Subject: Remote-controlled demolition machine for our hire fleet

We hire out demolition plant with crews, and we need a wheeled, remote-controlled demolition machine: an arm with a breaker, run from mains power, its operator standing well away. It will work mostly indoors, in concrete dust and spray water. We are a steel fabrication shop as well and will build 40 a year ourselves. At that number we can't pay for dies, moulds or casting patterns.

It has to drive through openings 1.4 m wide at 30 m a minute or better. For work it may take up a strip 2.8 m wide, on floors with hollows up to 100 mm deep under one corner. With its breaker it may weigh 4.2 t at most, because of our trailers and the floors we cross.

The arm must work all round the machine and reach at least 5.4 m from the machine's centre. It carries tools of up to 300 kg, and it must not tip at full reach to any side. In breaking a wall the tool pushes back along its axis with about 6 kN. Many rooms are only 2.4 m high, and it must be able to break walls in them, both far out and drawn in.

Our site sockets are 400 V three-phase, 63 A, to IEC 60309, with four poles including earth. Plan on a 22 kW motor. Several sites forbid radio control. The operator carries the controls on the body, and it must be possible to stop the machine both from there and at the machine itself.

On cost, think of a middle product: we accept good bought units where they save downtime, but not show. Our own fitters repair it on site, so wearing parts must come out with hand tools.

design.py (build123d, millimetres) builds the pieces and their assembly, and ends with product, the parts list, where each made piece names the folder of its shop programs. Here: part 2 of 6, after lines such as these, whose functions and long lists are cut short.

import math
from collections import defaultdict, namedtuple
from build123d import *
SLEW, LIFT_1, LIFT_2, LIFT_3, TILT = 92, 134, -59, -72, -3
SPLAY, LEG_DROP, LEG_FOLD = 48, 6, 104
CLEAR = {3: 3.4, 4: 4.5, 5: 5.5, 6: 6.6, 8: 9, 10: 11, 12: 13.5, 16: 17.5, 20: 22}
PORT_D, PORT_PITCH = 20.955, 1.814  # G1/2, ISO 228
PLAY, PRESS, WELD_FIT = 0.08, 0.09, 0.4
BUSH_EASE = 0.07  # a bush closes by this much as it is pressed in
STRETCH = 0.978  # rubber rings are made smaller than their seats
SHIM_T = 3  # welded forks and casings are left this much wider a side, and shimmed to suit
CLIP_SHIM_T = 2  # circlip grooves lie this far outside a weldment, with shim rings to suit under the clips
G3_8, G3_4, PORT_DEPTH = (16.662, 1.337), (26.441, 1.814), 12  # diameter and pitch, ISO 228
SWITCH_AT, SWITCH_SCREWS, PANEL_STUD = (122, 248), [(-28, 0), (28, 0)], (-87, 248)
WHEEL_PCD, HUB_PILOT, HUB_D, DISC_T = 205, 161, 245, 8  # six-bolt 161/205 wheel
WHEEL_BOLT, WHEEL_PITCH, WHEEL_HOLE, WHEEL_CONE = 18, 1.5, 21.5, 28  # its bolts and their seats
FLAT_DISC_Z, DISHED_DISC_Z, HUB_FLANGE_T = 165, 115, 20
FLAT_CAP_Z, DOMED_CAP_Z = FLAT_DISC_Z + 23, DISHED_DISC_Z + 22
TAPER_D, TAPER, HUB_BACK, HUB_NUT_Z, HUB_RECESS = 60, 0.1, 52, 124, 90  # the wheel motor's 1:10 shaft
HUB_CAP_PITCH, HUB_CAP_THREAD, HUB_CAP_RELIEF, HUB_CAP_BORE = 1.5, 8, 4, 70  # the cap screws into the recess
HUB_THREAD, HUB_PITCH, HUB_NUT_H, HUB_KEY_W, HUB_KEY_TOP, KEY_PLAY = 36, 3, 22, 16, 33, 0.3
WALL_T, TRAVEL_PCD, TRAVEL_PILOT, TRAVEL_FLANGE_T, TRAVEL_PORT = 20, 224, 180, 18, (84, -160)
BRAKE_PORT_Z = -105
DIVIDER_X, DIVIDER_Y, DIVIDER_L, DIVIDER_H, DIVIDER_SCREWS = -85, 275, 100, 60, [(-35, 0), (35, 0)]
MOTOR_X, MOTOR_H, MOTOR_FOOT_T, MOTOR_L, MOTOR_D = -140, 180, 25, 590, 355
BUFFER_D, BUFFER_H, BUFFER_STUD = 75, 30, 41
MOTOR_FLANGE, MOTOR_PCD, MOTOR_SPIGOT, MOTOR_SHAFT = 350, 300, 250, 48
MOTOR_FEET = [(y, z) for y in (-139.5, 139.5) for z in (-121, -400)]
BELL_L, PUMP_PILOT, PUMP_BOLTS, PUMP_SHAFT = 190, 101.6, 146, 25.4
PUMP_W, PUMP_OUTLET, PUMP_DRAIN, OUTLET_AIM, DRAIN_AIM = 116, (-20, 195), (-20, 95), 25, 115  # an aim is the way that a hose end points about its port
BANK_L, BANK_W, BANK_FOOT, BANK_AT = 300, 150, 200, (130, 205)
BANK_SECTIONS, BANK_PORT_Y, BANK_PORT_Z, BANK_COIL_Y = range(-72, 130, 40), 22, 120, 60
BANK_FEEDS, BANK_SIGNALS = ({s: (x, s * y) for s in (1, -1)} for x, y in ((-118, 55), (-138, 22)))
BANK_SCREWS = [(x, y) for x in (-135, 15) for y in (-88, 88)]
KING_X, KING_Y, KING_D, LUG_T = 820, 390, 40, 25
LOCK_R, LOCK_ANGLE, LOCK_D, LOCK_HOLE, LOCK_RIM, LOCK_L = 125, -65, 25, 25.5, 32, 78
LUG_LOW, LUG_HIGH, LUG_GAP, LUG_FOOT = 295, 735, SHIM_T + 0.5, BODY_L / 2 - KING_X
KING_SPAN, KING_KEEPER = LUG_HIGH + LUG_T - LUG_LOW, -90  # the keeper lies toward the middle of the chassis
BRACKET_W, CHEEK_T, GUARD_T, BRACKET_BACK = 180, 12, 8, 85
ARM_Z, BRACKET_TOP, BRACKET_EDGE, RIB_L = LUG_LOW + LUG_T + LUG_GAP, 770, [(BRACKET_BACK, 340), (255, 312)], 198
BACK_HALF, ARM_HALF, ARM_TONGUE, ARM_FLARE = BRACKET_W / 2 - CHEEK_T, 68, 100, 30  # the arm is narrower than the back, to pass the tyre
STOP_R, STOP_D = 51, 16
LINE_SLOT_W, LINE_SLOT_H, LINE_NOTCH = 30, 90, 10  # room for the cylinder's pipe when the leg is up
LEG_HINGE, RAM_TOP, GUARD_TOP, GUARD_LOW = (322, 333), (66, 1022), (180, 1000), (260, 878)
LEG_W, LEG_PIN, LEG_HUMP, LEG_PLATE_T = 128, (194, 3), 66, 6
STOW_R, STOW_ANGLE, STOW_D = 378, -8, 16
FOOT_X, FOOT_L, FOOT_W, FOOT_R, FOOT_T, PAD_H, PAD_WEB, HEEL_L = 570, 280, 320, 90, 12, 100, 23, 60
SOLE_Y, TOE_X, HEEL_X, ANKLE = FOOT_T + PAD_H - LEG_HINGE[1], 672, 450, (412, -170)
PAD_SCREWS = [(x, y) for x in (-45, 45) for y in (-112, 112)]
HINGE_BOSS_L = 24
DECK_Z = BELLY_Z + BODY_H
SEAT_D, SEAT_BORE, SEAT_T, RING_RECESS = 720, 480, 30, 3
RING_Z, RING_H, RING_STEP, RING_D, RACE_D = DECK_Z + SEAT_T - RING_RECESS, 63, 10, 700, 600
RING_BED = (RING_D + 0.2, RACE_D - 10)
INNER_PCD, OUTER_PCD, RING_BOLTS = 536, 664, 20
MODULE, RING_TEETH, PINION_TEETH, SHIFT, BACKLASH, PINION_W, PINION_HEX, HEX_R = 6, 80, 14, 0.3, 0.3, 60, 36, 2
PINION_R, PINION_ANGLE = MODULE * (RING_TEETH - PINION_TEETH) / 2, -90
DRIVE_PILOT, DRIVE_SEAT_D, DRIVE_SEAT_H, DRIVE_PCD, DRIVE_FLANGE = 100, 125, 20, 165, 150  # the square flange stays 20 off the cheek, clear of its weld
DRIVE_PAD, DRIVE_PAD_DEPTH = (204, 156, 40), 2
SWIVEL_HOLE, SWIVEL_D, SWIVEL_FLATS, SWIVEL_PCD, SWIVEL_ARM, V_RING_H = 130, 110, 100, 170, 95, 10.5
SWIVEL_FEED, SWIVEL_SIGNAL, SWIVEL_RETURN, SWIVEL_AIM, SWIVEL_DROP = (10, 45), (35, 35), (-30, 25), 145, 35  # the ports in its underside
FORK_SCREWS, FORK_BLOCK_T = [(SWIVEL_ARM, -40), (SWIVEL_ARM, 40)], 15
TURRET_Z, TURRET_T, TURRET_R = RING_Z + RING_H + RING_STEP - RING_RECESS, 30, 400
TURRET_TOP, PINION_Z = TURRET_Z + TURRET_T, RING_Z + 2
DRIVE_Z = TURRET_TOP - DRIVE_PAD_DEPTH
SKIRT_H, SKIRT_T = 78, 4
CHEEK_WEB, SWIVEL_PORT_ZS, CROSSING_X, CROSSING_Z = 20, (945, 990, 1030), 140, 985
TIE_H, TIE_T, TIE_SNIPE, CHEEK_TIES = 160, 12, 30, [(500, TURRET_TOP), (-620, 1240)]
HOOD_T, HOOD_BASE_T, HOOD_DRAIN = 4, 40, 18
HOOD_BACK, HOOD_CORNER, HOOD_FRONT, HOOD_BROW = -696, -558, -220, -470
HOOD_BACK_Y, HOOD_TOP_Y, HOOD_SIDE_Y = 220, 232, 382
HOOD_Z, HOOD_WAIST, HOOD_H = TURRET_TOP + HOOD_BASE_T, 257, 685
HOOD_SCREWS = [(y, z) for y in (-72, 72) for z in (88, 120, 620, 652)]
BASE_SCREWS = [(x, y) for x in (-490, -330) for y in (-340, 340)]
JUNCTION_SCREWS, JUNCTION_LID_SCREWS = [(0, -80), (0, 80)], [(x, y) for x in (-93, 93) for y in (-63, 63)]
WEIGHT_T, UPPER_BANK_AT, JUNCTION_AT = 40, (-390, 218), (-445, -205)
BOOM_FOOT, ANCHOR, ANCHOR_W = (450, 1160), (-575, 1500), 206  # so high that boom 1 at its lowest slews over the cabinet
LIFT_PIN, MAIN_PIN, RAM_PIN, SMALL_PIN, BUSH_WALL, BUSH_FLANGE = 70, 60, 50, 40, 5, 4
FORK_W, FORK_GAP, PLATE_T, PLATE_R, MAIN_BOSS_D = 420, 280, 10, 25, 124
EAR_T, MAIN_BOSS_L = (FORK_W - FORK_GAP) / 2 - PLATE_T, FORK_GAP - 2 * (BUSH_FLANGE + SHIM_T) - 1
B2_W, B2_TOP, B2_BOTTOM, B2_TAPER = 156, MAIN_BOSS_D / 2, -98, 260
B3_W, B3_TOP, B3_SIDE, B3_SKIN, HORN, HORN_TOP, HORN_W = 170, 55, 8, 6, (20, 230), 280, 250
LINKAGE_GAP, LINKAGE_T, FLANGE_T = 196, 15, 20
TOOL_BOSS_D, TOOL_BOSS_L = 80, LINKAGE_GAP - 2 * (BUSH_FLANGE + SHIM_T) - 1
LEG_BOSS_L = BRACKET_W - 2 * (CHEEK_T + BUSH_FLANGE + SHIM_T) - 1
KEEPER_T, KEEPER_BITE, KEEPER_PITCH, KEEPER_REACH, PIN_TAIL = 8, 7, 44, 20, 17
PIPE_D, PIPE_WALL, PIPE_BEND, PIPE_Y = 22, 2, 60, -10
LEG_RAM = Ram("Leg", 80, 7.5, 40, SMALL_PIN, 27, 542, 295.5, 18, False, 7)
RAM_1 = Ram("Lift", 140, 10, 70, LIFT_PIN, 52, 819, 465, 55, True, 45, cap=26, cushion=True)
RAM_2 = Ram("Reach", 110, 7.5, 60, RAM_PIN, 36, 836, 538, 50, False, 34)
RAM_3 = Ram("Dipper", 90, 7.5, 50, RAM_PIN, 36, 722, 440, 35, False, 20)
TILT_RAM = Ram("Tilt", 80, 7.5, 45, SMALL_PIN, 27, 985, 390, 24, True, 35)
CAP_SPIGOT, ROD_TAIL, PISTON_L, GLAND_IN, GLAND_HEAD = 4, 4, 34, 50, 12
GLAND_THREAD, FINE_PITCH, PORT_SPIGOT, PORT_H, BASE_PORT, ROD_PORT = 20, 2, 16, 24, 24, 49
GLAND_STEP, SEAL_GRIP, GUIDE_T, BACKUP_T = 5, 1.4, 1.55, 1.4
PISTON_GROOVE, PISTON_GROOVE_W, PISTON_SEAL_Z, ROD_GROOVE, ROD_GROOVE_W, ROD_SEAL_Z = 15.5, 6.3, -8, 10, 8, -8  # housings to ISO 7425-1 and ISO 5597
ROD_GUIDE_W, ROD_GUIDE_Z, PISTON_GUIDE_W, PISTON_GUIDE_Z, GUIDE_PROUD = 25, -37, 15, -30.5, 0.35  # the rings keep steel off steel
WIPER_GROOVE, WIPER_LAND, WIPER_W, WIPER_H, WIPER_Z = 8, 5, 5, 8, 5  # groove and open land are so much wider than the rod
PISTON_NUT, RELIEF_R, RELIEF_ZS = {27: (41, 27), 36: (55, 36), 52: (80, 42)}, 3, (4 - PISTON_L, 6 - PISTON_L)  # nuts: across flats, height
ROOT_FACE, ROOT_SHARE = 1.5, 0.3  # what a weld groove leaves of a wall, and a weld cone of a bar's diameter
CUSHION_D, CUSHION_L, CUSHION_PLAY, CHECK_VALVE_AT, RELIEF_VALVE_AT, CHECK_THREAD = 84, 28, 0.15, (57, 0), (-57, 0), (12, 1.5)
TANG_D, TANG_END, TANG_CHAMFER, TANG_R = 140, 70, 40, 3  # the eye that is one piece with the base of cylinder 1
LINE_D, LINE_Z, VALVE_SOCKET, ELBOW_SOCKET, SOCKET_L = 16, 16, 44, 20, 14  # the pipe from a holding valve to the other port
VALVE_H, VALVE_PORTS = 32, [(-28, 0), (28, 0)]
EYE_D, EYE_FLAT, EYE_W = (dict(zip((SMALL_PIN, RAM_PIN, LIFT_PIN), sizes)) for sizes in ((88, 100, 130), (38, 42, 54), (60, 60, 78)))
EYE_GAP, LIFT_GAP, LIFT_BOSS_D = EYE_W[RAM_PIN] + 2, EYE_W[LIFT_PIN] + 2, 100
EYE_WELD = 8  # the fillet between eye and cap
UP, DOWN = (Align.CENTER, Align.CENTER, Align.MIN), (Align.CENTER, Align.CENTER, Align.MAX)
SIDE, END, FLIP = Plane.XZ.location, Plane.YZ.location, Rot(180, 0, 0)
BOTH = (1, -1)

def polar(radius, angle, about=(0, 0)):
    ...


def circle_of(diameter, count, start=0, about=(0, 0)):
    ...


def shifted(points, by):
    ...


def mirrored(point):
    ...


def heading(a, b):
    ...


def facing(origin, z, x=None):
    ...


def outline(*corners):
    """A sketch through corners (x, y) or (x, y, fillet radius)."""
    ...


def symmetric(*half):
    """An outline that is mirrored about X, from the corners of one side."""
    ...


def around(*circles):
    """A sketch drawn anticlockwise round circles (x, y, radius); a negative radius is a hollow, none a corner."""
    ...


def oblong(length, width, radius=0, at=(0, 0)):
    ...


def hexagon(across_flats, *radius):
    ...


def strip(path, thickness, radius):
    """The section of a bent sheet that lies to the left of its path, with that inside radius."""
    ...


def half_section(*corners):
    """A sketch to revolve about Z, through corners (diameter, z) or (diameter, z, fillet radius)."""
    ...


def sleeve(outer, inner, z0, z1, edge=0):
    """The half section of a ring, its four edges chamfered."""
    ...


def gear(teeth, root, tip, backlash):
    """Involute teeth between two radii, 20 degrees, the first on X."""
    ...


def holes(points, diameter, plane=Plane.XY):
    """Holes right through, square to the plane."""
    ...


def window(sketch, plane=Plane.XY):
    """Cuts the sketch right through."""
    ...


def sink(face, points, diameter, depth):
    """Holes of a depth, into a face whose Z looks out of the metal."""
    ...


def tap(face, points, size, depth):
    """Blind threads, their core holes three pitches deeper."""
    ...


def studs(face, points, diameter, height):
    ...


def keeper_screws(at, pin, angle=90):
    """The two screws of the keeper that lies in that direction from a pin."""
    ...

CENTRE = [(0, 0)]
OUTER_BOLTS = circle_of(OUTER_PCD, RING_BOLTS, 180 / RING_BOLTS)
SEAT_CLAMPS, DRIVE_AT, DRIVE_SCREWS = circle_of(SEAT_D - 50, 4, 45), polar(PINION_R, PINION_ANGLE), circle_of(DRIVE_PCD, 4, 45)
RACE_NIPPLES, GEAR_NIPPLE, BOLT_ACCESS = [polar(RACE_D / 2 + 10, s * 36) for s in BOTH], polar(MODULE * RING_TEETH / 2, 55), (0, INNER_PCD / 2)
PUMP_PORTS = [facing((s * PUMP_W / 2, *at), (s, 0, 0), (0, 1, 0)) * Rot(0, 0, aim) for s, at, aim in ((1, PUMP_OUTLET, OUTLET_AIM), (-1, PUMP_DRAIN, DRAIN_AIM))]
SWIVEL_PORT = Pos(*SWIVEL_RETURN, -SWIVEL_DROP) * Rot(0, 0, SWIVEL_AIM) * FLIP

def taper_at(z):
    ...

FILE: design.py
def hub_key(play=0):
    return oblong(HUB_KEY_TOP + play, HUB_KEY_W, at=((HUB_KEY_TOP + play) / 2, 0))


def hub(disc_z, cap_z):
    """Six-bolt 161/205 hub, drawn onto the wheel motor's keyed taper by a nut under its cap."""
    back, pilot = disc_z - HUB_FLANGE_T, HUB_PILOT - 0.4
    thread_end, relief_end = cap_z - HUB_CAP_THREAD, cap_z - HUB_CAP_THREAD - HUB_CAP_RELIEF
    with BuildPart() as part:
        revolve(half_section(taper_at(HUB_NUT_Z), taper_at(HUB_BACK + 1), (TAPER_D + 2, HUB_BACK), (112, HUB_BACK), (130, back - 5), (140, back), (HUB_D - 2, back), (HUB_D, back + 1), (HUB_D, disc_z - 1), (HUB_D - 2, disc_z),
                             (pilot, disc_z), (pilot, cap_z - 5), (150, cap_z), (HUB_RECESS, cap_z), (HUB_RECESS, thread_end), (HUB_RECESS + 0.6, thread_end),
                             (HUB_RECESS + 0.6, relief_end), (HUB_RECESS - 4, relief_end), (HUB_RECESS - 4, HUB_NUT_Z)))
        window(hub_key(KEY_PLAY))
        holes(circle_of(WHEEL_PCD, 6), WHEEL_BOLT)
    return part.part


def make_long_hub():
    return hub(FLAT_DISC_Z, FLAT_CAP_Z)


def make_short_hub():
    return hub(DISHED_DISC_Z, DOMED_CAP_Z)


def make_hub_nut():
    with BuildPart() as part:
        Cylinder(38, 4, align=UP)
        extrude(hexagon(55), HUB_NUT_H)
        holes(CENTRE, HUB_THREAD)
    return part.part


def hub_cap(outside, inside):
    with BuildPart() as part:
        revolve(half_section((HUB_CAP_BORE, -HUB_CAP_THREAD), (HUB_RECESS, -HUB_CAP_THREAD), (HUB_RECESS, 0), *outside, *inside))
    return part.part


def make_flat_hub_cap():
    return hub_cap([(118, 0), (114, 10), (106, 14), (92, 14), (88, 12), (64, 12), (60, 14), (0, 14)], [(0, 12), (58, 12), (62, 10), (HUB_CAP_BORE, 10)])


def make_domed_hub_cap():
    return hub_cap([(102, 0), (100, 2), (78, 6), (72, 44), (62, 52), (44, 56), (0, 56)], [(0, 54), (43, 54), (60, 50), (68, 43), (HUB_CAP_BORE, 30)])


def make_travel_motor():
    """Its own taper roller bearings carry the wheel. The brake's port lies beside the two working ports."""
    port_x, port_z = TRAVEL_PORT
    with BuildPart() as part:
        extrude(oblong(200, 200, 20), TRAVEL_FLANGE_T)
        revolve(half_section((0, -210), (160, -210, 10), (160, -32), (TRAVEL_PILOT, -28), (TRAVEL_PILOT, 0), (140, 0), (140, HUB_BACK - 4, 6), (0, HUB_BACK - 4)))
        extrude(Pos(0, 0, port_z - 30) * oblong(port_x, 60, at=(-port_x / 2, 0)), 60)
        studs(facing((0, 0, BRAKE_PORT_Z), (-1, 0, 0)), CENTRE, 24, port_x)
        revolve(half_section((0, -120), (100, -120), (100, 30), (70, 30), (70, HUB_BACK), (0, HUB_BACK)), mode=Mode.SUBTRACT)
        holes(circle_of(TRAVEL_PCD, 4, 45), CLEAR[16])
    return part.part


def make_travel_rotor():
    shoulder, tip = HUB_NUT_Z - 4, HUB_NUT_Z + HUB_NUT_H + 4
    with BuildPart() as part:
        revolve(half_section((0, -119.9), (99.9, -119.9), (99.9, 29.9), (69.9, 29.9), (69.9, HUB_BACK - 3), taper_at(HUB_BACK - 3), taper_at(shoulder), (HUB_THREAD, shoulder), (HUB_THREAD, tip), (0, tip)))
        extrude(Pos(0, 0, HUB_BACK + 5) * hub_key(), 56)
    return part.part


def make_flow_divider():
    """Shares one valve section's oil between the two wheels of a side."""
    with BuildPart() as part:
        extrude(oblong(DIVIDER_L, 70, 4), DIVIDER_H)
        sink(FLIP, DIVIDER_SCREWS, 8, 14)
    return part.part


# ---------------------------------------------------------------- power unit and valves

def make_motor():
    with BuildPart() as part:
        revolve(half_section((0, -MOTOR_L), (MOTOR_D, -MOTOR_L, 40), (MOTOR_D, -460), (310, -460), (310, -90), (230, -50), (230, -20), (MOTOR_FLANGE, -20), (MOTOR_FLANGE, 0), (MOTOR_SPIGOT, 0), (MOTOR_SPIGOT, 5),
                             (55, 5), (55, -110), (170, -110), (170, -380), (0, -380)))
        with Locations((0, 0, -280)), PolarLocations(163, 20, 9):
            Box(24, 5, 370)
        for s in BOTH:
            extrude(Pos(0, 0, -430) * outline((s * 105, -MOTOR_H), (s * 170, -MOTOR_H), (s * 170, MOTOR_FOOT_T - MOTOR_H), (s * 125, MOTOR_FOOT_T - MOTOR_H), (s * 125, -85), (s * 105, -85)), 340)
        extrude(Pos(0, 0, -200) * oblong(150, 75, 8, (0, 185)), 110)
        sink(Pos(), circle_of(MOTOR_PCD, 4, 45), 18.5, 20)  # flange FF300 and feet to IEC 60072
        sink(facing((0, -MOTOR_H, 0), (0, -1, 0), (1, 0, 0)), MOTOR_FEET, 14.5, MOTOR_FOOT_T)
    return part.part


def key_section(shaft, width):
    return oblong(width / 2, width, at=(shaft / 2, 0))


def make_motor_rotor():
    with BuildPart() as part:
        revolve(half_section((0, -379.9), (169, -379.9), (169, -110.1), (54.9, -110.1), (54.9, 40), (MOTOR_SHAFT, 40), (MOTOR_SHAFT, 110), (0, 110)))
        extrude(Pos(0, 0, 45) * key_section(MOTOR_SHAFT, 14), 60)
    return part.part


def make_motor_buffer():
    """Rubber bonded between two steel plates: no metal runs from its stud to its tapped foot."""
    with BuildPart() as part:
        Cylinder(BUFFER_D / 2, BUFFER_H, align=UP)
        studs(Pos(0, 0, BUFFER_H), CENTRE, 12, BUFFER_STUD)
        sink(FLIP, CENTRE, 12, 13)
    return part.part


def make_bell_housing():
    with BuildPart() as part:
        revolve(half_section((MOTOR_SPIGOT + 0.1, 0), (MOTOR_FLANGE, 0), (MOTOR_FLANGE, 26), (262, 26), (196, BELL_L), (PUMP_PILOT + 0.1, BELL_L), (PUMP_PILOT + 0.1, BELL_L - 22), (186, BELL_L - 22), (MOTOR_SPIGOT + 0.1, 7)))
        holes(circle_of(MOTOR_PCD, 4, 45), 16)
        holes(circle_of(PUMP_BOLTS, 2), 12)
    return part.part


def make_coupling():
    with BuildPart() as part:
        revolve(half_section((MOTOR_SHAFT, 40), (85, 40), (85, 90), (95, 90), (95, 140), (70, 140), (70, 165), (PUMP_SHAFT, 165), (PUMP_SHAFT, 112), (MOTOR_SHAFT, 112)))
        extrude(Pos(0, 0, 40) * key_section(MOTOR_SHAFT, 14), 72, mode=Mode.SUBTRACT)
        window(key_section(PUMP_SHAFT, 6.35))
    return part.part


def make_pump():
    with BuildPart() as part:
        extrude(around((-PUMP_BOLTS / 2, 0, 16), (0, 0, 60), (PUMP_BOLTS / 2, 0, 16), (0, 0, 60)), 14)
        extrude(oblong(PUMP_W, 150, 35), 215)
        extrude(Pos(0, 0, 110) * oblong(60, 45, 5, (0, 92)), 95)
        Cylinder(PUMP_PILOT / 2, 9, align=DOWN)
        revolve(half_section((0, -9), (32, -9), (32, 50), (90, 50), (90, 150), (0, 150)), mode=Mode.SUBTRACT)
        holes(circle_of(PUMP_BOLTS, 2), CLEAR[12])
        for port, d in zip(PUMP_PORTS, (G3_4[0], PORT_D)):
            sink(port, CENTRE, d, PORT_DEPTH)
    return part.part


def make_pump_rotor():
    with BuildPart() as part:
        revolve(half_section((0, -65), (PUMP_SHAFT, -65), (PUMP_SHAFT, -25), (31.9, -25), (31.9, 50.1), (89.9, 50.1), (89.9, 149.9), (0, 149.9)))
        extrude(Pos(0, 0, -62) * key_section(PUMP_SHAFT, 6.35), 34)
    return part.part


def make_valve_bank():
    top = Pos(0, 0, 100)
    with BuildPart() as part:
        extrude(oblong(BANK_L, BANK_FOOT, 8), 10)
        extrude(oblong(56, BANK_W, 4, (28 - BANK_L / 2, 0)), 100)
        extrude(top * Pos(40 - BANK_L / 2, 0) * hexagon(27), 45)
        studs(top, BANK_FEEDS.values(), 27, BANK_PORT_Z - 100)
        studs(top, BANK_SIGNALS.values(), 14, BANK_PORT_Z - 100)
        for x in BANK_SECTIONS:
            extrude(oblong(39, BANK_W, 4, (x, 0)), 100)
            studs(top, [(x, s * BANK_COIL_Y) for s in BOTH], 28, 42)
            studs(top, [(x, s * BANK_PORT_Y) for s in BOTH], 27, BANK_PORT_Z - 100)
        holes(BANK_SCREWS, CLEAR[10])
    return part.part


def make_control_switch():
    with BuildPart() as part:
        extrude(oblong(80, 68, 8), 22)
        Cylinder(20, 30, align=UP)
        extrude(oblong(10, 44, 3), 42)
        extrude(SIDE * Pos(0, 11, 34) * hexagon(20), 8)
        studs(SIDE * Pos(0, 11, 34), CENTRE, 18, 36)
        sink(FLIP, SWITCH_SCREWS, 4, 10)
    return part.part


# ---------------------------------------------------------------- pins, bushes and bosses

def boss(outer, bore, length):
    with BuildPart() as part:
        revolve(sleeve(outer, bore, 0, length, 1))
    return part.part


def base_boss(outer, bore, length):
    """Stands beside the eye on a cylinder's cap, and is chamfered to clear its weld."""
    with BuildPart() as part:
        add(boss(outer, bore, length))
        revolve(half_section((outer - 2 * EYE_WELD, 0), (outer, 0), (outer, EYE_WELD)), mode=Mode.SUBTRACT)
    return part.part


def seal(outer, inner, width):
    with BuildPart() as part:
        revolve(sleeve(outer, inner, 0, width))
    return part.part


def flanged_bush(pin, length):
    """Its flange is the pivot's thrust washer."""
    seat, bore = pin + 2 * BUSH_WALL + PRESS, pin + BUSH_EASE
    with BuildPart() as part:
        revolve(half_section((bore + 1, -length), (seat - 1, -length), (seat, 2 - length), (seat, 0), (pin + 30, 0), (pin + 30, BUSH_FLANGE), (bore + 2, BUSH_FLANGE), (bore, BUSH_FLANGE - 1), (bore, 0.5 - length)))
    return part.part


def eye_bush(pin):
    """Its grease hole lies under the eye's nipple."""
    with BuildPart() as part:
        revolve(sleeve(pin + 2 * BUSH_WALL + PRESS, pin + BUSH_EASE, -EYE_W[pin] / 2, EYE_W[pin] / 2, 1))
        sink(facing((0, pin, 0), (0, 1, 0)), CENTRE, 4, pin)
    return part.part


def kept_pin(size, span):
    """Pivot pin about its middle, slotted for a keeper outside the fork."""
    d, z0, z1 = size - PLAY, -span / 2 - 2, span / 2 + PIN_TAIL
    with BuildPart() as part:
        revolve(half_section((0, z0), (d - 3, z0), (d, z0 + 3), (d, z1 - 1.5), (d - 3, z1), (0, z1)))
        extrude(Pos(0, 0, span / 2 - 0.2) * oblong(size, size, at=(size - KEEPER_BITE - 0.2, 0)), KEEPER_T + 0.4, mode=Mode.SUBTRACT)
    return part.part


def clipped_pin(span):
    """Pin about its middle, grooved at both ends for circlips to DIN 471."""
    d, z = SMALL_PIN - PLAY, span / 2 + CLIP_SHIM_T + 0.2
    end = [(d, z), (37.5, z), (37.5, z + 2), (d, z + 2), (d, z + 5), (d - 2, z + 6), (0, z + 6)]
    with BuildPart() as part:
        revolve(half_section(*[(a, -b) for a, b in reversed(end)], *end))
    return part.part


def make_circlip():
    with BuildPart() as part:
        revolve(sleeve(47, 37.5, 0, 1.75))
        window(oblong(12, 4, at=(21, 0)))
    return part.part


def make_keeper():
    with BuildPart() as part:
        extrude(oblong(34, 72, 4, (17, 0)), KEEPER_T)
        holes([(KEEPER_REACH, s * KEEPER_PITCH / 2) for s in BOTH], CLEAR[8])
    return part.part


def make_main_pin():
    return kept_pin(MAIN_PIN, FORK_W)


def make_long_ram_pin():
    return kept_pin(RAM_PIN, FORK_W)


def make_lift_pin():
    return kept_pin(LIFT_PIN, FORK_W)


def make_anchor_pin():
    return kept_pin(LIFT_PIN, ANCHOR_W)


def make_belly_pin():
    return kept_pin(RAM_PIN, B2_W)


def make_dipper_pin():
    return kept_pin(RAM_PIN, B3_W)


def make_horn_pin():
    return kept_pin(SMALL_PIN, HORN_W)


def make_tool_pin():
    return kept_pin(SMALL_PIN, LINKAGE_GAP + 2 * LINKAGE_T)


def make_bracket_pin():
    return clipped_pin(BRACKET_W)


def make_leg_pin():
    return clipped_pin(LEG_W)


def make_hinge_pin():
    return clipped_pin(BRACKET_W + 2 * HINGE_BOSS_L)


def make_kingpin():
    """Hangs from a keeper on the upper lug alone."""
    return kept_pin(KING_D, KING_SPAN)


def make_main_bush():
    return flanged_bush(MAIN_PIN, 60)


def make_small_bush():
    return flanged_bush(SMALL_PIN, 40)


def make_small_eye_bush():
    return eye_bush(SMALL_PIN)


def make_large_eye_bush():
    return eye_bush(RAM_PIN)

def make_lift_eye_bush():
    return eye_bush(LIFT_PIN)


def make_pivot_shim():
    return seal(MAIN_PIN + 30, MAIN_PIN + 0.5, SHIM_T)


def make_kingpin_shim():
    return seal(KING_D + 30, KING_D + 0.5, SHIM_T)


def make_small_shim():
    return seal(SMALL_PIN + 30, SMALL_PIN + 0.5, SHIM_T)


def make_clip_shim():
    return seal(SMALL_PIN + 10, SMALL_PIN + 0.1, CLIP_SHIM_T)


def make_dust_seal():
    """Squeezed by 1 between boss and ear."""
    return seal(MAIN_PIN + 44, (MAIN_PIN + 30) * STRETCH, (FORK_GAP - MAIN_BOSS_L) / 2 + 1)


def pivot_boss(outer, pin, length):
    """A tube about its middle, finished after welding for a bush in each end; grease lies between the two."""
    with BuildPart() as part:
        revolve(sleeve(outer, pin + 2 * BUSH_WALL, -length / 2, length / 2, 1))
        sink(END * Pos(0, 0, outer / 2), CENTRE, 8, outer / 2)
    return part.part


def make_main_boss():
    return pivot_boss(MAIN_BOSS_D, MAIN_PIN, MAIN_BOSS_L)


def make_tool_boss():
    return pivot_boss(TOOL_BOSS_D, SMALL_PIN, TOOL_BOSS_L)


def make_leg_boss():
    return pivot_boss(TOOL_BOSS_D, SMALL_PIN, LEG_BOSS_L)


def make_grease_nipple():
    with BuildPart() as part:
        revolve(half_section((0, -8), (8, -8), (8, 0), (4.5, 0), (4.5, 6), (6.5, 7.5), (4, 10), (0, 10)))
        extrude(hexagon(10), 4)
    return part.part


# ---------------------------------------------------------------- cylinders

def barrel_start(ram):
    """From the base pin to the barrel."""
    return EYE_FLAT[ram.pin] + ram.cap


def rod_tip(ram):
    """From the piston's shoulder to the end of the thread."""
    return PISTON_L + PISTON_NUT[ram.thread][1] + ROD_TAIL


def barrel_length(ram):
    return CAP_SPIGOT + rod_tip(ram) + ram.stroke + ram.stop + GLAND_IN


def rod_length(ram):
    """From the piston's shoulder to the eye."""
    return ram.closed - barrel_start(ram) - CAP_SPIGOT - rod_tip(ram) - EYE_FLAT[ram.pin]


def port_heights(ram):
    """From the base pin to the base port and to the rod port."""
    return [barrel_start(ram) + z for z in (BASE_PORT, barrel_length(ram) - ROD_PORT)]


def weld_bevel(ram):
    """Half the width of the 60 degree groove between cap and barrel; the weld fills it, and the cap's spigot backs the root."""
    return (ram.wall - ROOT_FACE) * math.tan(math.radians(30))


def weld_cone(d, z, toward=1):
    """The end of a bar, coned at 45 degrees for a full-section weld to its eye."""
    root = round(ROOT_SHARE * d)
    return [(d, z - toward * (d - root) / 2), (root, z), (0, z)][::toward]


def eye(pin, width):
    """Its flat takes the coned end of a rod or of the push link; on a cap it has an 8 mm fillet weld all round."""
    with BuildPart() as part:
        revolve(sleeve(EYE_D[pin], pin + 2 * BUSH_WALL, -width / 2, width / 2, 1))
        window(oblong(20, 100, at=(EYE_FLAT[pin] + 10, 0)))
        sink(facing((0, EYE_D[pin] / 2, 0), (0, 1, 0)), CENTRE, 8, EYE_D[pin] / 2)
    return part.part


def cap_section(ram, *tail):
    outer, z = ram.bore + 2 * ram.wall, -ram.cap
    return half_section(*tail or [(0, z)], (outer - 2, z), (outer, z + 1), (outer, -weld_bevel(ram)), (ram.bore + 2 * ROOT_FACE, 0), (ram.bore - 0.2, 0), (ram.bore - 0.2, CAP_SPIGOT - 1), (ram.bore - 2.2, CAP_SPIGOT), (0, CAP_SPIGOT))


def cap(ram):
    with BuildPart() as part:
        revolve(cap_section(ram))
    return part.part


def tanged_section(ram):
    """A cap with the bar end that its eye is milled from."""
    end = -barrel_start(ram) - TANG_END
    return cap_section(ram, (0, end), (TANG_D - 2 * TANG_CHAMFER, end), (TANG_D, end + TANG_CHAMFER), (TANG_D, -ram.cap - 6), (TANG_D + 6, -ram.cap))


def barrel(ram):
    """Honed tube, bevelled for the cap's weld and threaded for the gland, with a lead-in for the seals."""
    outer, thread, z = ram.bore + 2 * ram.wall, ram.bore + GLAND_STEP, barrel_length(ram)
    with BuildPart() as part:
        revolve(half_section((ram.bore, 0), (ram.bore + 2 * ROOT_FACE, 0), (outer, weld_bevel(ram)), (outer, z),
                             (thread, z), (thread, z - GLAND_THREAD), (thread + 0.6, z - GLAND_THREAD), (thread + 0.6, z - 25), (ram.bore + 1.6, z - 25), (ram.bore, z - 29)))
        sink(END * Pos(0, 0, outer / 2), [(0, BASE_PORT), (0, z - ROD_PORT)], PORT_SPIGOT, 2 * ram.wall)
    return part.part


def gland(ram):
    """Screws into the barrel; grooves for O-ring with back-up ring, guide ring, rod seal and wiper; holes for a pin spanner.
    Its nose is a stop tube, which keeps the two guide rings at least stroke / 20 + bore / 2 apart.
    With a cushion, the oil leaves along the rod and by four cross holes, until the piston's sleeve throttles that way; a relief valve lets cold oil past, and a check valve lets it back in."""
    outer, thread, pilot, bore, gallery, nose = ram.bore + 2 * ram.wall, ram.bore + GLAND_STEP, ram.bore - 0.1, ram.rod + 2 * GUIDE_PROUD, ram.bore - 14, -GLAND_IN - ram.stop
    groove = lambda more, low, width: [(bore, low + width), (ram.rod + more, low + width), (ram.rod + more, low), (bore, low)]
    land, seat, seat_top = ram.rod + WIPER_LAND, ram.rod + WIPER_GROOVE, WIPER_Z + WIPER_W + 0.2
    inner_end = [(bore, nose + 1), (bore + 2, nose), (gallery, nose), (gallery, -41), (pilot - 2, -41), (pilot, -39)]
    if ram.cushion:
        inner_end = [(bore, -41), (CUSHION_D, -41), (CUSHION_D, nose + 1), (CUSHION_D + 2, nose), (CUSHION_D + 15, nose), (CUSHION_D + 15, nose + 2),
                     (pilot - 2, nose + 2), (pilot, nose + 4), (pilot, -57), (gallery, -57), (gallery, -41), (pilot, -41)]
    with BuildPart() as part:
        revolve(half_section(*inner_end, (pilot, -36), (ram.bore - 5, -36), (ram.bore - 5, BACKUP_T - 32), (pilot, BACKUP_T - 32), (pilot, -GLAND_THREAD),
                             (thread - 3, -GLAND_THREAD), (thread, 1.5 - GLAND_THREAD), (thread, -4), (thread - 3, -4), (thread - 3, 0), (outer, 0), (outer, GLAND_HEAD - 2), (outer - 4, GLAND_HEAD),
                             (land + 1, GLAND_HEAD), (land, GLAND_HEAD - 0.5), (land, seat_top), (seat, seat_top), (seat, WIPER_Z), (bore, WIPER_Z),
                             *groove(ROD_GROOVE, ROD_SEAL_Z, ROD_GROOVE_W), *groove(2 * GUIDE_T, ROD_GUIDE_Z, ROD_GUIDE_W)))
        sink(Pos(0, 0, GLAND_HEAD), circle_of(ram.bore - 6, 4), 8, 8)
        if ram.cushion:
            for plane in (Plane.YZ, Plane.XZ):
                holes([(0, -ROD_PORT)], 10, plane)
            size, pitch = CHECK_THREAD
            for diameter, depth in ((size, 26), (size - pitch, 26 + 3 * pitch), (6, -ROD_PORT - nose - 2)):
                sink(Pos(0, 0, nose + 2) * FLIP, [CHECK_VALVE_AT, RELIEF_VALVE_AT], diameter, depth)
    return part.part


def piston(ram):
    """Grooves for the guide ring and the seal, and inside for the O-ring that closes the way along the rod."""
    d, hole, plug = ram.bore - 2 * GUIDE_PROUD, ram.thread + 1, CUSHION_D - CUSHION_PLAY
    groove = lambda less, low, width: [(d, low), (ram.bore - less, low), (ram.bore - less, low + width), (d, low + width)]
    cushion = [(plug, 0), (plug, 8), (plug - 1, CUSHION_L), (ram.rod + 0.2, CUSHION_L), (ram.rod + 0.2, 0)] if ram.cushion else []
    with BuildPart() as part:
        revolve(half_section((hole + 2, -PISTON_L), (d - 2, -PISTON_L), (d, 1 - PISTON_L), *groove(2 * GUIDE_T, PISTON_GUIDE_Z, PISTON_GUIDE_W),
                             *groove(PISTON_GROOVE, PISTON_SEAL_Z - PISTON_GROOVE_W / 2, PISTON_GROOVE_W), (d, -1), (d - 2, 0),
                             *cushion, (hole + 2, 0), (hole, -1), (hole, -12.3), (hole + 4, -12.3), (hole + 4, -15.7), (hole, -15.7), (hole, 1 - PISTON_L)))
    return part.part


def rod_section(ram):
    d, tip, seat, step = ram.rod - PLAY, -rod_tip(ram), ram.thread + 0.95, RELIEF_ZS[0] - 1
    return half_section((0, tip), (ram.thread - 3, tip), (ram.thread, tip + 1.5), (ram.thread, step), (seat, step), (seat, 0), (d - 2, 0), (d, 3), *weld_cone(d, rod_length(ram)))


def rod(ram):
    """Its thread runs out into a round relief."""
    with BuildPart() as part:
        revolve(rod_section(ram))
        revolve(Plane.XZ * around(*[((ram.thread - 3) / 2 + RELIEF_R, z, RELIEF_R) for z in RELIEF_ZS]), mode=Mode.SUBTRACT)
    return part.part


def ram_pipe(ram):
    low, high = port_heights(ram)
    return bar(LINE_D, high - low - VALVE_SOCKET - ELBOW_SOCKET, PIPE_WALL)


def piston_nut(thread):
    flats, height = PISTON_NUT[thread]
    with BuildPart() as part:
        extrude(hexagon(flats), height)
        holes(CENTRE, thread)
    return part.part


def piston_seal(ram):
    """A hard sliding ring, which bridges the piston's gap, on a rubber spring ring."""
    half = PISTON_GROOVE_W / 2 - 0.1
    with BuildPart() as part:
        revolve(sleeve(ram.bore + SEAL_GRIP, ram.bore - 5, -half, half))
        revolve(sleeve(ram.bore - 5, (ram.bore - PISTON_GROOVE) * STRETCH, -half / 2, half / 2))
    return part.part


def rod_seal(ram):
    """U-cup, its lips toward the oil."""
    d, width = ram.rod, ROD_GROOVE_W - 0.7
    with BuildPart() as part:
        revolve(half_section((d - SEAL_GRIP, 0), (d + 2, 0), (d + ROD_GROOVE / 2, 4.2), (d + ROD_GROOVE - 2, 0), (d + ROD_GROOVE, 0), (d + ROD_GROOVE, width), (d, width), (d, 3), (d - SEAL_GRIP, 1.5)))
    return part.part


def backup_ring(ram):
    return seal(ram.bore - 0.06, ram.bore - 5, BACKUP_T)


def wiper(ram):
    """Its heel snaps into the gland, and its lip stands out through the open land."""
    d = ram.rod
    with BuildPart() as part:
        revolve(half_section((d + 1, 0), (d + WIPER_GROOVE, 0), (d + WIPER_GROOVE, WIPER_W), (d + WIPER_LAND - 0.4, WIPER_W), (d + 1, WIPER_H), (d - SEAL_GRIP, WIPER_H), (d + 1, WIPER_W - 1)))
    return part.part


def guide_ring(outer, inner, groove):
    with BuildPart() as part:
        revolve(sleeve(outer, inner, 0.1, groove - 0.1))
        window(oblong(20, 2, at=(outer / 2, 0)))
    return part.part


def rod_guide(ram):
    return guide_ring(ram.rod + 2 * GUIDE_T, ram.rod - 0.02, ROD_GUIDE_W)


def piston_guide(ram):
    return guide_ring(ram.bore - 0.06, ram.bore - 2 * GUIDE_T, PISTON_GUIDE_W)


def o_ring(bore, cord):
    with BuildPart() as part:
        Torus((bore + cord) / 2, cord / 2)
    return part.part


def make_small_eye():
    return eye(SMALL_PIN, EYE_W[SMALL_PIN])


def make_wide_eye():
    """Fills a fork of the tool linkage, so that its two bushes load the pin close to the plates."""
    return eye(SMALL_PIN, TOOL_BOSS_L)


def make_large_eye():
    return eye(RAM_PIN, EYE_W[RAM_PIN])


def make_lift_eye():
    return eye(LIFT_PIN, EYE_W[LIFT_PIN])


def make_piston_nut_27():
    return piston_nut(27)


def make_o_ring_27():
    return o_ring(27, 2.5)


def make_piston_nut_36():
    return piston_nut(36)


def make_o_ring_36():
    return o_ring(36, 2.5)


def make_piston_nut_52():
    return piston_nut(52)


def make_o_ring_52():
    return o_ring(52, 2.5)


def make_leg_barrel():
    return barrel(LEG_RAM)


def make_leg_gland():
    return gland(LEG_RAM)


def make_leg_rod():
    return rod(LEG_RAM)


def make_leg_pipe():
    return ram_pipe(LEG_RAM)


def make_rod_seal_40():
    return rod_seal(LEG_RAM)


def make_rod_guide_40():
    return rod_guide(LEG_RAM)


def make_wiper_40():
    return wiper(LEG_RAM)


def make_cap_80():
    return cap(LEG_RAM)


def make_piston_80():
    return piston(LEG_RAM)


def make_piston_seal_80():
    return piston_seal(LEG_RAM)


def make_guide_ring_80():
    return piston_guide(LEG_RAM)


def make_o_ring_80():
    return o_ring(LEG_RAM.bore - 5, 3)


def make_backup_ring_80():
    return backup_ring(LEG_RAM)


def make_lift_barrel():
    return barrel(RAM_1)


def make_lift_gland():
    return gland(RAM_1)


def make_lift_rod():
    return rod(RAM_1)


def make_lift_pipe():
    return ram_pipe(RAM_1)


def make_rod_seal_70():
    return rod_seal(RAM_1)


def make_rod_guide_70():
    return rod_guide(RAM_1)


def make_wiper_70():
    return wiper(RAM_1)


def make_cap_140():
    """Cylinder 1 carries the arm by pulling, so its base and eye are cut from one bar."""
    pin, end = -barrel_start(RAM_1), -barrel_start(RAM_1) - TANG_END
    with BuildPart() as part:
        revolve(tanged_section(RAM_1))
        for s in BOTH:
            flat = s * EYE_W[LIFT_PIN] / 2
            window(outline((flat, end), (flat, -RAM_1.cap, TANG_R), (s * TANG_D, -RAM_1.cap), (s * TANG_D, end)), Plane.YZ)
        holes([(0, pin)], LIFT_PIN + 2 * BUSH_WALL, Plane.XZ)
        chamfer(part.edges().filter_by(GeomType.CIRCLE).filter_by(lambda edge: abs(edge.radius - LIFT_PIN / 2 - BUSH_WALL) < 0.01), 1)
        sink(END * Pos(0, pin, TANG_D / 2), CENTRE, 6.8, TANG_D / 2)
        sink(END * Pos(0, pin, TANG_D / 2), CENTRE, 8, 12)
    return part.part


def make_piston_140():
    return piston(RAM_1)


def make_piston_seal_140():
    return piston_seal(RAM_1)


def make_guide_ring_140():
    return piston_guide(RAM_1)


def make_o_ring_140():
    return o_ring(RAM_1.bore - 5, 3)


def make_backup_ring_140():
    return backup_ring(RAM_1)


def make_reach_barrel():
    return barrel(RAM_2)


def make_reach_gland():
    return gland(RAM_2)


def make_reach_rod():
    return rod(RAM_2)


def make_reach_pipe():
    return ram_pipe(RAM_2)


def make_rod_seal_60():
    return rod_seal(RAM_2)


def make_rod_guide_60():
    return rod_guide(RAM_2)


def make_wiper_60():
    return wiper(RAM_2)


def make_cap_110():
    return cap(RAM_2)


def make_piston_110():
    return piston(RAM_2)


def make_piston_seal_110():
    return piston_seal(RAM_2)


def make_guide_ring_110():
    return piston_guide(RAM_2)


def make_o_ring_110():
    return o_ring(RAM_2.bore - 5, 3)


def make_backup_ring_110():
    return backup_ring(RAM_2)


def make_dipper_barrel():
    return barrel(RAM_3)


def make_dipper_gland():
    return gland(RAM_3)


def make_dipper_rod():
    return rod(RAM_3)


def make_dipper_pipe():
    return ram_pipe(RAM_3)


def make_rod_seal_50():
    return rod_seal(RAM_3)


def make_rod_guide_50():
    return rod_guide(RAM_3)


def make_wiper_50():
    return wiper(RAM_3)


def make_cap_90():
    return cap(RAM_3)


def make_piston_90():
    return piston(RAM_3)


def make_piston_seal_90():
    return piston_seal(RAM_3)


def make_guide_ring_90():
    return piston_guide(RAM_3)


def make_o_ring_90():
    return o_ring(RAM_3.bore - 5, 3)


def make_backup_ring_90():
    return backup_ring(RAM_3)


def make_tilt_barrel():
    return barrel(TILT_RAM)


def make_tilt_gland():
    return gland(TILT_RAM)


def make_tilt_rod():
    return rod(TILT_RAM)


def make_tilt_pipe():
    return ram_pipe(TILT_RAM)


def make_rod_seal_45():
    return rod_seal(TILT_RAM)


def make_rod_guide_45():
    return rod_guide(TILT_RAM)


def make_wiper_45():
    return wiper(TILT_RAM)


def make_port_boss():
    """G1/2 port, ISO 228."""
    with BuildPart() as part:
        revolve(half_section((10, -5), (PORT_SPIGOT - 0.2, -5), (PORT_SPIGOT - 0.2, 0), (20, 0), (32, 5), (32, PORT_H), (PORT_D, PORT_H), (PORT_D, 10), (19.2, 10), (19.2, 6), (10, 6)))
    return part.part


def make_check_valve():
    with BuildPart() as part:
        Cylinder(CHECK_THREAD[0] / 2, 12, align=DOWN)
        extrude(hexagon(6), -4, mode=Mode.SUBTRACT)
    return part.part


def make_relief_valve():
    with BuildPart() as part:
        Cylinder(CHECK_THREAD[0] / 2, 23, align=DOWN)
        extrude(hexagon(6), -4, mode=Mode.SUBTRACT)
    return part.part


def pipe_union(x, toward):
    """A cutting-ring union with its nut, in which the pipe ends at x."""
    mouth = facing((x + toward * SOCKET_L, 0, LINE_Z), (toward, 0, 0), (0, 1, 0))
    studs(mouth * FLIP, CENTRE, 22, SOCKET_L + 10)
    extrude(mouth * hexagon(27), -12)
    sink(mouth, CENTRE, LINE_D, SOCKET_L)


def make_holding_valve():
    """The two hose ports lie in its outer face, one on each side of the banjo bolt."""
    with BuildPart() as part:
        extrude(oblong(84, 56, 3), VALVE_H)
        extrude(hexagon(24), 40)
        Cylinder(PORT_D / 2, 11, align=DOWN)
        pipe_union(VALVE_SOCKET, 1)
        sink(Pos(0, 0, VALVE_H), VALVE_PORTS, G3_8[0], PORT_DEPTH)
        sink(Pos(0, 0, 20), CENTRE, 10, 31)
    return part.part


def make_port_elbow():
    with BuildPart() as part:
        Cylinder(15, 26, align=UP)
        extrude(hexagon(24), 33)
        Cylinder(PORT_D / 2, 11, align=DOWN)
        pipe_union(-ELBOW_SOCKET, -1)
        sink(facing((-ELBOW_SOCKET, 0, LINE_Z), (-1, 0, 0)), CENTRE, 9, ELBOW_SOCKET)
        sink(Pos(0, 0, 20), CENTRE, 10, 31)
    return part.part


# ---------------------------------------------------------------- outriggers

def chassis_lug(*rim):
    """Carries the kingpin and the pin that ends the bracket's swing."""
    with BuildPart() as part:
        extrude(around(*rim, (0, 0, 44), (LUG_FOOT, 10)), LUG_T)
        holes(CENTRE, KING_D)
        holes([polar(-STOP_R, SPLAY / 2)], STOP_D)
    return part.part


def make_chassis_lug():
    """The upper lug, lobed and tapped for the kingpin's keeper."""
    screws = keeper_screws((0, 0), KING_D, KING_KEEPER)
    with BuildPart() as part:
        add(chassis_lug((LUG_FOOT, -110), (*screws[0], 18)))
        holes(screws, 8)
    return part.part


def make_chassis_quadrant():
    """The lower lug: the lock pin drops into one hole for travel and the other for work."""
    locks = [polar(LOCK_R, LOCK_ANGLE + swing) for swing in (0, SPLAY)]
    with BuildPart() as part:
        add(chassis_lug((LUG_FOOT, -140), *[(*at, LOCK_RIM) for at in locks]))
        holes(locks, LOCK_HOLE)
    return part.part


def bracket_lug(half):
    """Its two horns meet the stop pin."""
    horn = polar(STOP_R + 7, 180 - SPLAY / 2 - math.degrees(math.asin(STOP_D / 2 / STOP_R)))
    with BuildPart() as part:
        extrude(outline((0, 0), (horn[0], -horn[1]), (BRACKET_BACK, -half), (BRACKET_BACK, half), horn), LUG_T)
        Cylinder(STOP_R - STOP_D / 2 - 1, LUG_T, align=UP)
        holes(CENTRE, KING_D)
    return part.part


def make_bracket_lug():
    with BuildPart() as part:
        add(bracket_lug(BACK_HALF))
        holes([(BRACKET_BACK + LINE_SLOT_W / 2 - LINE_NOTCH, 0)], LINE_SLOT_W)
    return part.part


def make_bracket_arm():
    """The lower lug, drawn out to the lock pin. Its tongue passes under the back, and is welded between the cheeks."""
    lock = polar(LOCK_R, LOCK_ANGLE)
    with BuildPart() as part:
        add(bracket_lug(ARM_HALF))
        extrude(around((-25, -30), (*lock, LOCK_RIM), (BRACKET_BACK, -BACK_HALF), (BRACKET_BACK, -30)), LUG_T)
        extrude(symmetric((BRACKET_BACK - ARM_FLARE, BACK_HALF - ARM_FLARE), (BRACKET_BACK, BACK_HALF), (BRACKET_BACK + ARM_TONGUE, BACK_HALF)), LUG_T)
        holes([lock], LOCK_HOLE)
    return part.part


def make_stop_pin():
    return boss(STOP_D, 10, 2 * LUG_T)


def make_lock_pin():
    """Its long point draws the two holes into line."""
    d = LOCK_D - 0.1
    with BuildPart() as part:
        revolve(half_section((0, -LOCK_L), (d - 8, -LOCK_L), (d, 15 - LOCK_L), (d, 0), (34, 0), (34, 5), (20, 5), (20, 17), (34, 17), (34, 23), (30, 25), (10, 25), (10, 30), (0, 30)))
    return part.part


def make_bracket_cheek():
    with BuildPart() as part:
        extrude(around(*BRACKET_EDGE, (*LEG_HINGE, 52), (380, 420), GUARD_LOW, GUARD_TOP, (*RAM_TOP, 58), (BRACKET_BACK - 120, 820, -120)), CHEEK_T)
        holes([LEG_HINGE, RAM_TOP], SMALL_PIN)
        holes([polar(STOW_R, STOW_ANGLE + LEG_FOLD, LEG_HINGE)], STOW_D)
    return part.part


def make_bracket_back():
    with BuildPart() as part:
        extrude(symmetric((ARM_Z + LUG_T, BACK_HALF), (BRACKET_TOP, BACK_HALF)), CHEEK_T)
        window(oblong(2 * LINE_SLOT_H, LINE_SLOT_W, 12, (BRACKET_TOP, 0)))
    return part.part


def make_bracket_rib():
    """Stiffens the lower edge of a cheek as far as the hinge boss, and tapers away from the tyre."""
    half = HINGE_BOSS_L / 2
    with BuildPart() as part:
        extrude(outline((0, -half), (RIB_L, -half), (RIB_L, half), (60, half), (0, 5 - half)), CHEEK_T / 2, both=True)
    return part.part


def make_ram_guard():
    with BuildPart() as part:
        extrude(strip([polar(40, heading(GUARD_LOW, (380, 420)), GUARD_LOW), GUARD_LOW, GUARD_TOP], GUARD_T, 20), BRACKET_W / 2 - CHEEK_T, both=True)
    return part.part


def make_lashing_eye():
    with BuildPart() as part:
        extrude(around((-32, 0), (32, 0), (0, 24, 24)), CHEEK_T)
        holes([(0, 24)], 24)
    return part.part


def make_hinge_boss():
    """Its screw keeps the hinge pin from turning."""
    with BuildPart() as part:
        revolve(sleeve(72, SMALL_PIN, 0, HINGE_BOSS_L, 1))
        sink(facing((0, 36, HINGE_BOSS_L / 2), (0, 1, 0)), CENTRE, 10, 30)
    return part.part


def make_bracket_boss():
    return base_boss(70, SMALL_PIN, (BRACKET_W - EYE_GAP) / 2 - CHEEK_T)


def make_leg_eye_boss():
    return boss(70, SMALL_PIN, (LEG_W - EYE_GAP) / 2 - CHEEK_T)


def tangent_from(point, centre, radius):
    """The direction from a point that grazes a circle, which stays on its left; on its right for a negative radius."""
    return heading(point, centre) - math.degrees(math.asin(radius / math.dist(point, centre)))


def up_heel(distance):
    """A point on the slope from heel to ankle."""
    return polar(distance, heading((HEEL_X, SOLE_Y), ANKLE), (HEEL_X, SOLE_Y))


def make_leg_cheek():
    bend = PLATE_R * math.tan(math.radians(-heading(ANKLE, (HEEL_X, SOLE_Y)) / 2))
    with BuildPart() as part:
        extrude(around((0, 0, 56), ANKLE, (HEEL_X + bend, SOLE_Y + PLATE_R, PLATE_R), (TOE_X, SOLE_Y), (*LEG_PIN, LEG_HUMP), (30, 42, 30)), CHEEK_T)
        holes(CENTRE, TOOL_BOSS_D + WELD_FIT)
        holes([LEG_PIN], SMALL_PIN)
        holes([polar(STOW_R, STOW_ANGLE)], STOW_D)
    return part.part


def make_leg_top():
    toe = (TOE_X, SOLE_Y)
    slope = tangent_from(toe, LEG_PIN, LEG_HUMP)
    knee = polar(348, slope, toe)
    with BuildPart() as part:
        extrude(strip([polar(12, slope, toe), knee, polar(85, slope + 70, knee)], LEG_PLATE_T, 10), LEG_W / 2 - CHEEK_T, both=True)
    return part.part


def make_leg_bottom():
    with BuildPart() as part:
        extrude(strip([polar(400, tangent_from(ANKLE, (0, 0), -56), ANKLE), ANKLE, up_heel(14)], LEG_PLATE_T, 10), LEG_W / 2 - CHEEK_T, both=True)
    return part.part


def make_foot_plate():
    """Turned up at the heel."""
    corners = lambda: part.edges().filter_by(lambda edge: abs(edge.length - FOOT_T) < 0.01).sort_by(Axis.X)
    with BuildPart() as part:
        extrude(strip([(FOOT_X + FOOT_L / 2, SOLE_Y), (HEEL_X, SOLE_Y), up_heel(HEEL_L)], FOOT_T, PLATE_R), FOOT_W / 2, both=True)
        fillet(corners()[-2:], FOOT_R)
        fillet(corners()[:2], 45)
        holes(shifted(PAD_SCREWS, (FOOT_X, 0)), 12, Plane.XZ)
    return part.part


def make_foot_pad():
    with BuildPart() as part:
        extrude(oblong(FOOT_L + 6, FOOT_W + 6, FOOT_R), PAD_H)
        fillet(part.edges().group_by(Axis.Z)[0], 22)
        with Locations(*[(s * (FOOT_L / 2 + 3), y) for s in BOTH for y in range(-75, 76, 30)]):
            Box(10, 5, PAD_H, align=UP, mode=Mode.SUBTRACT)
        for at in mirrored((75, PAD_H / 2)):  # the tie bolts of its plies
            extrude(SIDE * Pos(*at) * hexagon(24), FOOT_W / 2 + 10, both=True)
        holes(PAD_SCREWS, CLEAR[12])
        sink(FLIP, PAD_SCREWS, 32, PAD_H - PAD_WEB)
    return part.part


# ---------------------------------------------------------------- slew and turret

def make_slew_inner_ring():
    pitch, race = MODULE * (RING_TEETH / 2 + SHIFT), (RING_H + RING_STEP) / 2
    with BuildPart() as part:
        d = RACE_D - 0.2
        revolve(half_section((400, 0), (d, 0), (d, race - 12), (d + 24, race), (d, race + 12), (d, RING_H), (400, RING_H)))
        holes(circle_of(INNER_PCD, RING_BOLTS), CLEAR[16])
        sink(Pos(0, 0, RING_H), circle_of(INNER_PCD, RING_BOLTS), 26, 16)
        extrude(Rot(0, 0, SLEW + PINION_ANGLE) * gear(RING_TEETH, pitch - 0.8 * MODULE, pitch + 1.25 * MODULE, -BACKLASH), RING_H, mode=Mode.SUBTRACT)
    return part.part


def make_slew_outer_ring():
    race, top = (RING_H + RING_STEP) / 2, RING_H + RING_STEP
    with BuildPart() as part:
        revolve(half_section((RACE_D, RING_STEP), (RING_D, RING_STEP), (RING_D, top), (RACE_D, top), (RACE_D, race + 12), (RACE_D + 24, race), (RACE_D, race - 12)))
        sink(Pos(0, 0, top), OUTER_BOLTS, 16, 32)
        sink(Pos(0, 0, top), RACE_NIPPLES, 6, race)
    return part.part


def make_slew_pinion():
    pitch = MODULE * (PINION_TEETH / 2 + SHIFT)
    with BuildPart() as part:
        extrude(gear(PINION_TEETH, pitch - 1.25 * MODULE, pitch + MODULE, BACKLASH), PINION_W)
        window(hexagon(PINION_HEX, HEX_R))
    return part.part


def make_end_washer():
    with BuildPart() as part:
        Cylinder(30, 6, align=UP)
        holes(CENTRE, CLEAR[12])
    return part.part


def make_slew_drive():
    with BuildPart() as part:
        extrude(oblong(DRIVE_FLANGE, DRIVE_FLANGE, 12), 15)
        revolve(half_section((0, -28), (DRIVE_PILOT - 0.1, -28), (DRIVE_PILOT - 0.1, 15), (136, 15), (136, 165, 8), (100, 165), (100, 280, 8), (0, 280)))
        revolve(half_section((0, -28), (50, -28), (50, 30), (100, 30), (100, 90), (0, 90)), mode=Mode.SUBTRACT)
        extrude(Pos(0, 0, 195) * oblong(40, 58, 4, (-55, 0)), 60)
        holes(DRIVE_SCREWS, CLEAR[16])
    return part.part


def make_slew_shaft():
    end = PINION_Z + 1 - DRIVE_Z
    with BuildPart() as part:
        revolve(half_section((0, end + PINION_W - 1), (49.9, end + PINION_W - 1), (49.9, 30.1), (99.9, 30.1), (99.9, 89.9), (0, 89.9)))
        extrude(Pos(0, 0, end) * hexagon(PINION_HEX - 0.1, HEX_R), PINION_W)
        sink(Pos(0, 0, end) * FLIP, CENTRE, 12, 28)
    return part.part


def make_swivel_spindle():
    with BuildPart() as part:
        revolve(half_section((0, -SWIVEL_DROP), (120, -SWIVEL_DROP), (120, 0), (195, 0), (195, 12), (69.9, 12), (69.9, 255), (85, 255), (85, 265), (0, 265)))
        sink(SWIVEL_PORT, CENTRE, G3_4[0], PORT_DEPTH)
        holes(circle_of(SWIVEL_PCD, 4, 45), CLEAR[10])
    return part.part


def make_swivel_sleeve():
    """The slip rings sit in its cap; two flats take the torque fork."""
    with BuildPart() as part:
        revolve(half_section((70, 12.1), (SWIVEL_D, 12.1), (SWIVEL_D, 275), (84, 275), (84, 340, 8), (0, 340), (0, 265.1), (85.2, 265.1), (85.2, 254.9), (70, 254.9)))
        for s in BOTH:
            extrude(Pos(0, 0, TURRET_TOP - DECK_Z + FORK_BLOCK_T - 3) * oblong(SWIVEL_D, 20, at=(0, s * (SWIVEL_FLATS / 2 + 10))), 200, mode=Mode.SUBTRACT)
    return part.part


def make_swivel_seal():
    """V-ring, stretched over the sleeve; its lip presses on the turret plate and sheds water and grit."""
    d = SWIVEL_D
    with BuildPart() as part:
        revolve(half_section((d * STRETCH, 2.6), (d + 3, 2.6), (d + 18, -0.6), (d + 21, -0.6), (d + 21, 0.6), (d + 5, 4.6), (d + 14, 4.6), (d + 10, V_RING_H), (d * STRETCH, V_RING_H)))
    return part.part

def make_fork_block():
    """Lifts the torque fork over the swivel's seal."""
    with BuildPart() as part:
        extrude(oblong(40, 120, 5, (SWIVEL_ARM, 0)), FORK_BLOCK_T)
        holes(FORK_SCREWS, CLEAR[12])
    return part.part


def make_torque_fork():
    y = SWIVEL_FLATS / 2 + 0.5
    with BuildPart() as part:
        extrude(symmetric((SWIVEL_ARM + 20, y + 16, 10), (-30, y + 16, 5), (-30, y), (SWIVEL_D / 2 + 5, y, 5)), 8)
        holes(FORK_SCREWS, CLEAR[12])
    return part.part


def make_turret_plate():
    """The faced pad on top seats the drive. The groove underneath beds and centres the slew ring; it is milled after welding, with the frame levelled on that pad.
    Each of the ring's inner bolts can be slewed under the plugged hole."""
    with BuildPart() as part:
        extrude(around((0, 0, TURRET_R), (540, -330, 30), (540, 330, 30), (0, 0, TURRET_R), (-500, 325, 40), (-620, 190, 40), (-620, -190, 40), (-500, -325, 40)), TURRET_T)
        holes(CENTRE, SWIVEL_D + 8)
        holes(OUTER_BOLTS, CLEAR[16])
        holes([DRIVE_AT], DRIVE_SEAT_D + WELD_FIT)
        extrude(Pos(*DRIVE_AT, TURRET_T) * oblong(*DRIVE_PAD), -DRIVE_PAD_DEPTH, mode=Mode.SUBTRACT)
        holes(FORK_SCREWS, 12)
        holes(BASE_SCREWS + shifted(DRIVE_SCREWS, DRIVE_AT), 16)
        revolve(sleeve(*RING_BED, 0, RING_RECESS), mode=Mode.SUBTRACT)
        holes([*RACE_NIPPLES, GEAR_NIPPLE], 6.8)
        sink(Pos(0, 0, TURRET_T), [*RACE_NIPPLES, GEAR_NIPPLE], 8, 12)
        holes([BOLT_ACCESS], PORT_D)
    return part.part


def make_drive_seat():
    """Sunk in the turret plate, so that its weld lies below the drive's flange."""
    return boss(DRIVE_SEAT_D, DRIVE_PILOT, DRIVE_SEAT_H)


def make_ring_skirt():
    with BuildPart() as part:
        revolve(sleeve(2 * TURRET_R - 12, 2 * (TURRET_R - SKIRT_T) - 12, 0, SKIRT_H))
    return part.part


def make_turret_cheek():
    """Leads the pull of cylinder 1 from its pin to the boss of boom 1; the swivel's hoses pass the slot, and those that cross the turret the windows."""
    with BuildPart() as part:
        extrude(around((ANCHOR[0] - 50, TURRET_TOP), (BOOM_FOOT[0] + 105, TURRET_TOP), (BOOM_FOOT[0], BOOM_FOOT[1] + 8, 86), (290, 1355, -150), (-120, 1400, -200), (*ANCHOR, 75)), CHEEK_WEB)
        holes([BOOM_FOOT], MAIN_BOSS_D + WELD_FIT)
        holes([ANCHOR], LIFT_PIN)
        holes(keeper_screws(ANCHOR, LIFT_PIN, -90), 8)
        window(oblong(46, 120, 22, (0, SWIVEL_PORT_ZS[1])))
        for at in mirrored((CROSSING_X, CROSSING_Z)):
            window(oblong(130, 50, 24, at))
    return part.part


def make_cheek_tie():
    """Joins the turret's cheeks into a box, under boom 1 and behind cylinder 1. Its cut corners pass the cheeks' welds and let water out."""
    y = ANCHOR_W / 2 - CHEEK_WEB
    with BuildPart() as part:
        extrude(outline((TIE_SNIPE - y, 0), (y - TIE_SNIPE, 0), (y, TIE_SNIPE), (y, TIE_H), (-y, TIE_H), (-y, TIE_SNIPE)), TIE_T)
    return part.part


def make_anchor_boss():
    return boss(LIFT_BOSS_D, LIFT_PIN, (ANCHOR_W - LIFT_GAP) / 2 - CHEEK_WEB)


def make_hood_base():
    """The hole in its back edge drains the trough between the turret's cheeks."""
    top, side = Pos(0, 0, HOOD_BASE_T), HOOD_SIDE_Y + HOOD_T + 2
    with BuildPart() as part:
        extrude(symmetric((HOOD_BACK - HOOD_T - 2, HOOD_BACK_Y + 2, 12), (HOOD_CORNER - 3, side, 12), (HOOD_FRONT, side, 12)), HOOD_BASE_T)
        holes(CENTRE, OUTER_PCD + 40)
        window(oblong(640, ANCHOR_W + 32, 10, (-322, 0)))
        holes(BASE_SCREWS, CLEAR[16])
        holes([(0, 14)], HOOD_DRAIN, Plane.YZ)
        tap(top, shifted(BANK_SCREWS, UPPER_BANK_AT), 10, 20)
        tap(top, shifted(JUNCTION_SCREWS, JUNCTION_AT), 6, 16)
    return part.part


def make_counterweight():
    with BuildPart() as part:
        y, z = HOOD_BACK_Y - 10, HOOD_H - 12
        extrude(outline((-y, 0), (y, 0), (y, z, 20), (-y, z, 20)), WEIGHT_T)
        tap(Rot(0, 180, 0), HOOD_SCREWS, 10, 20)
    return part.part
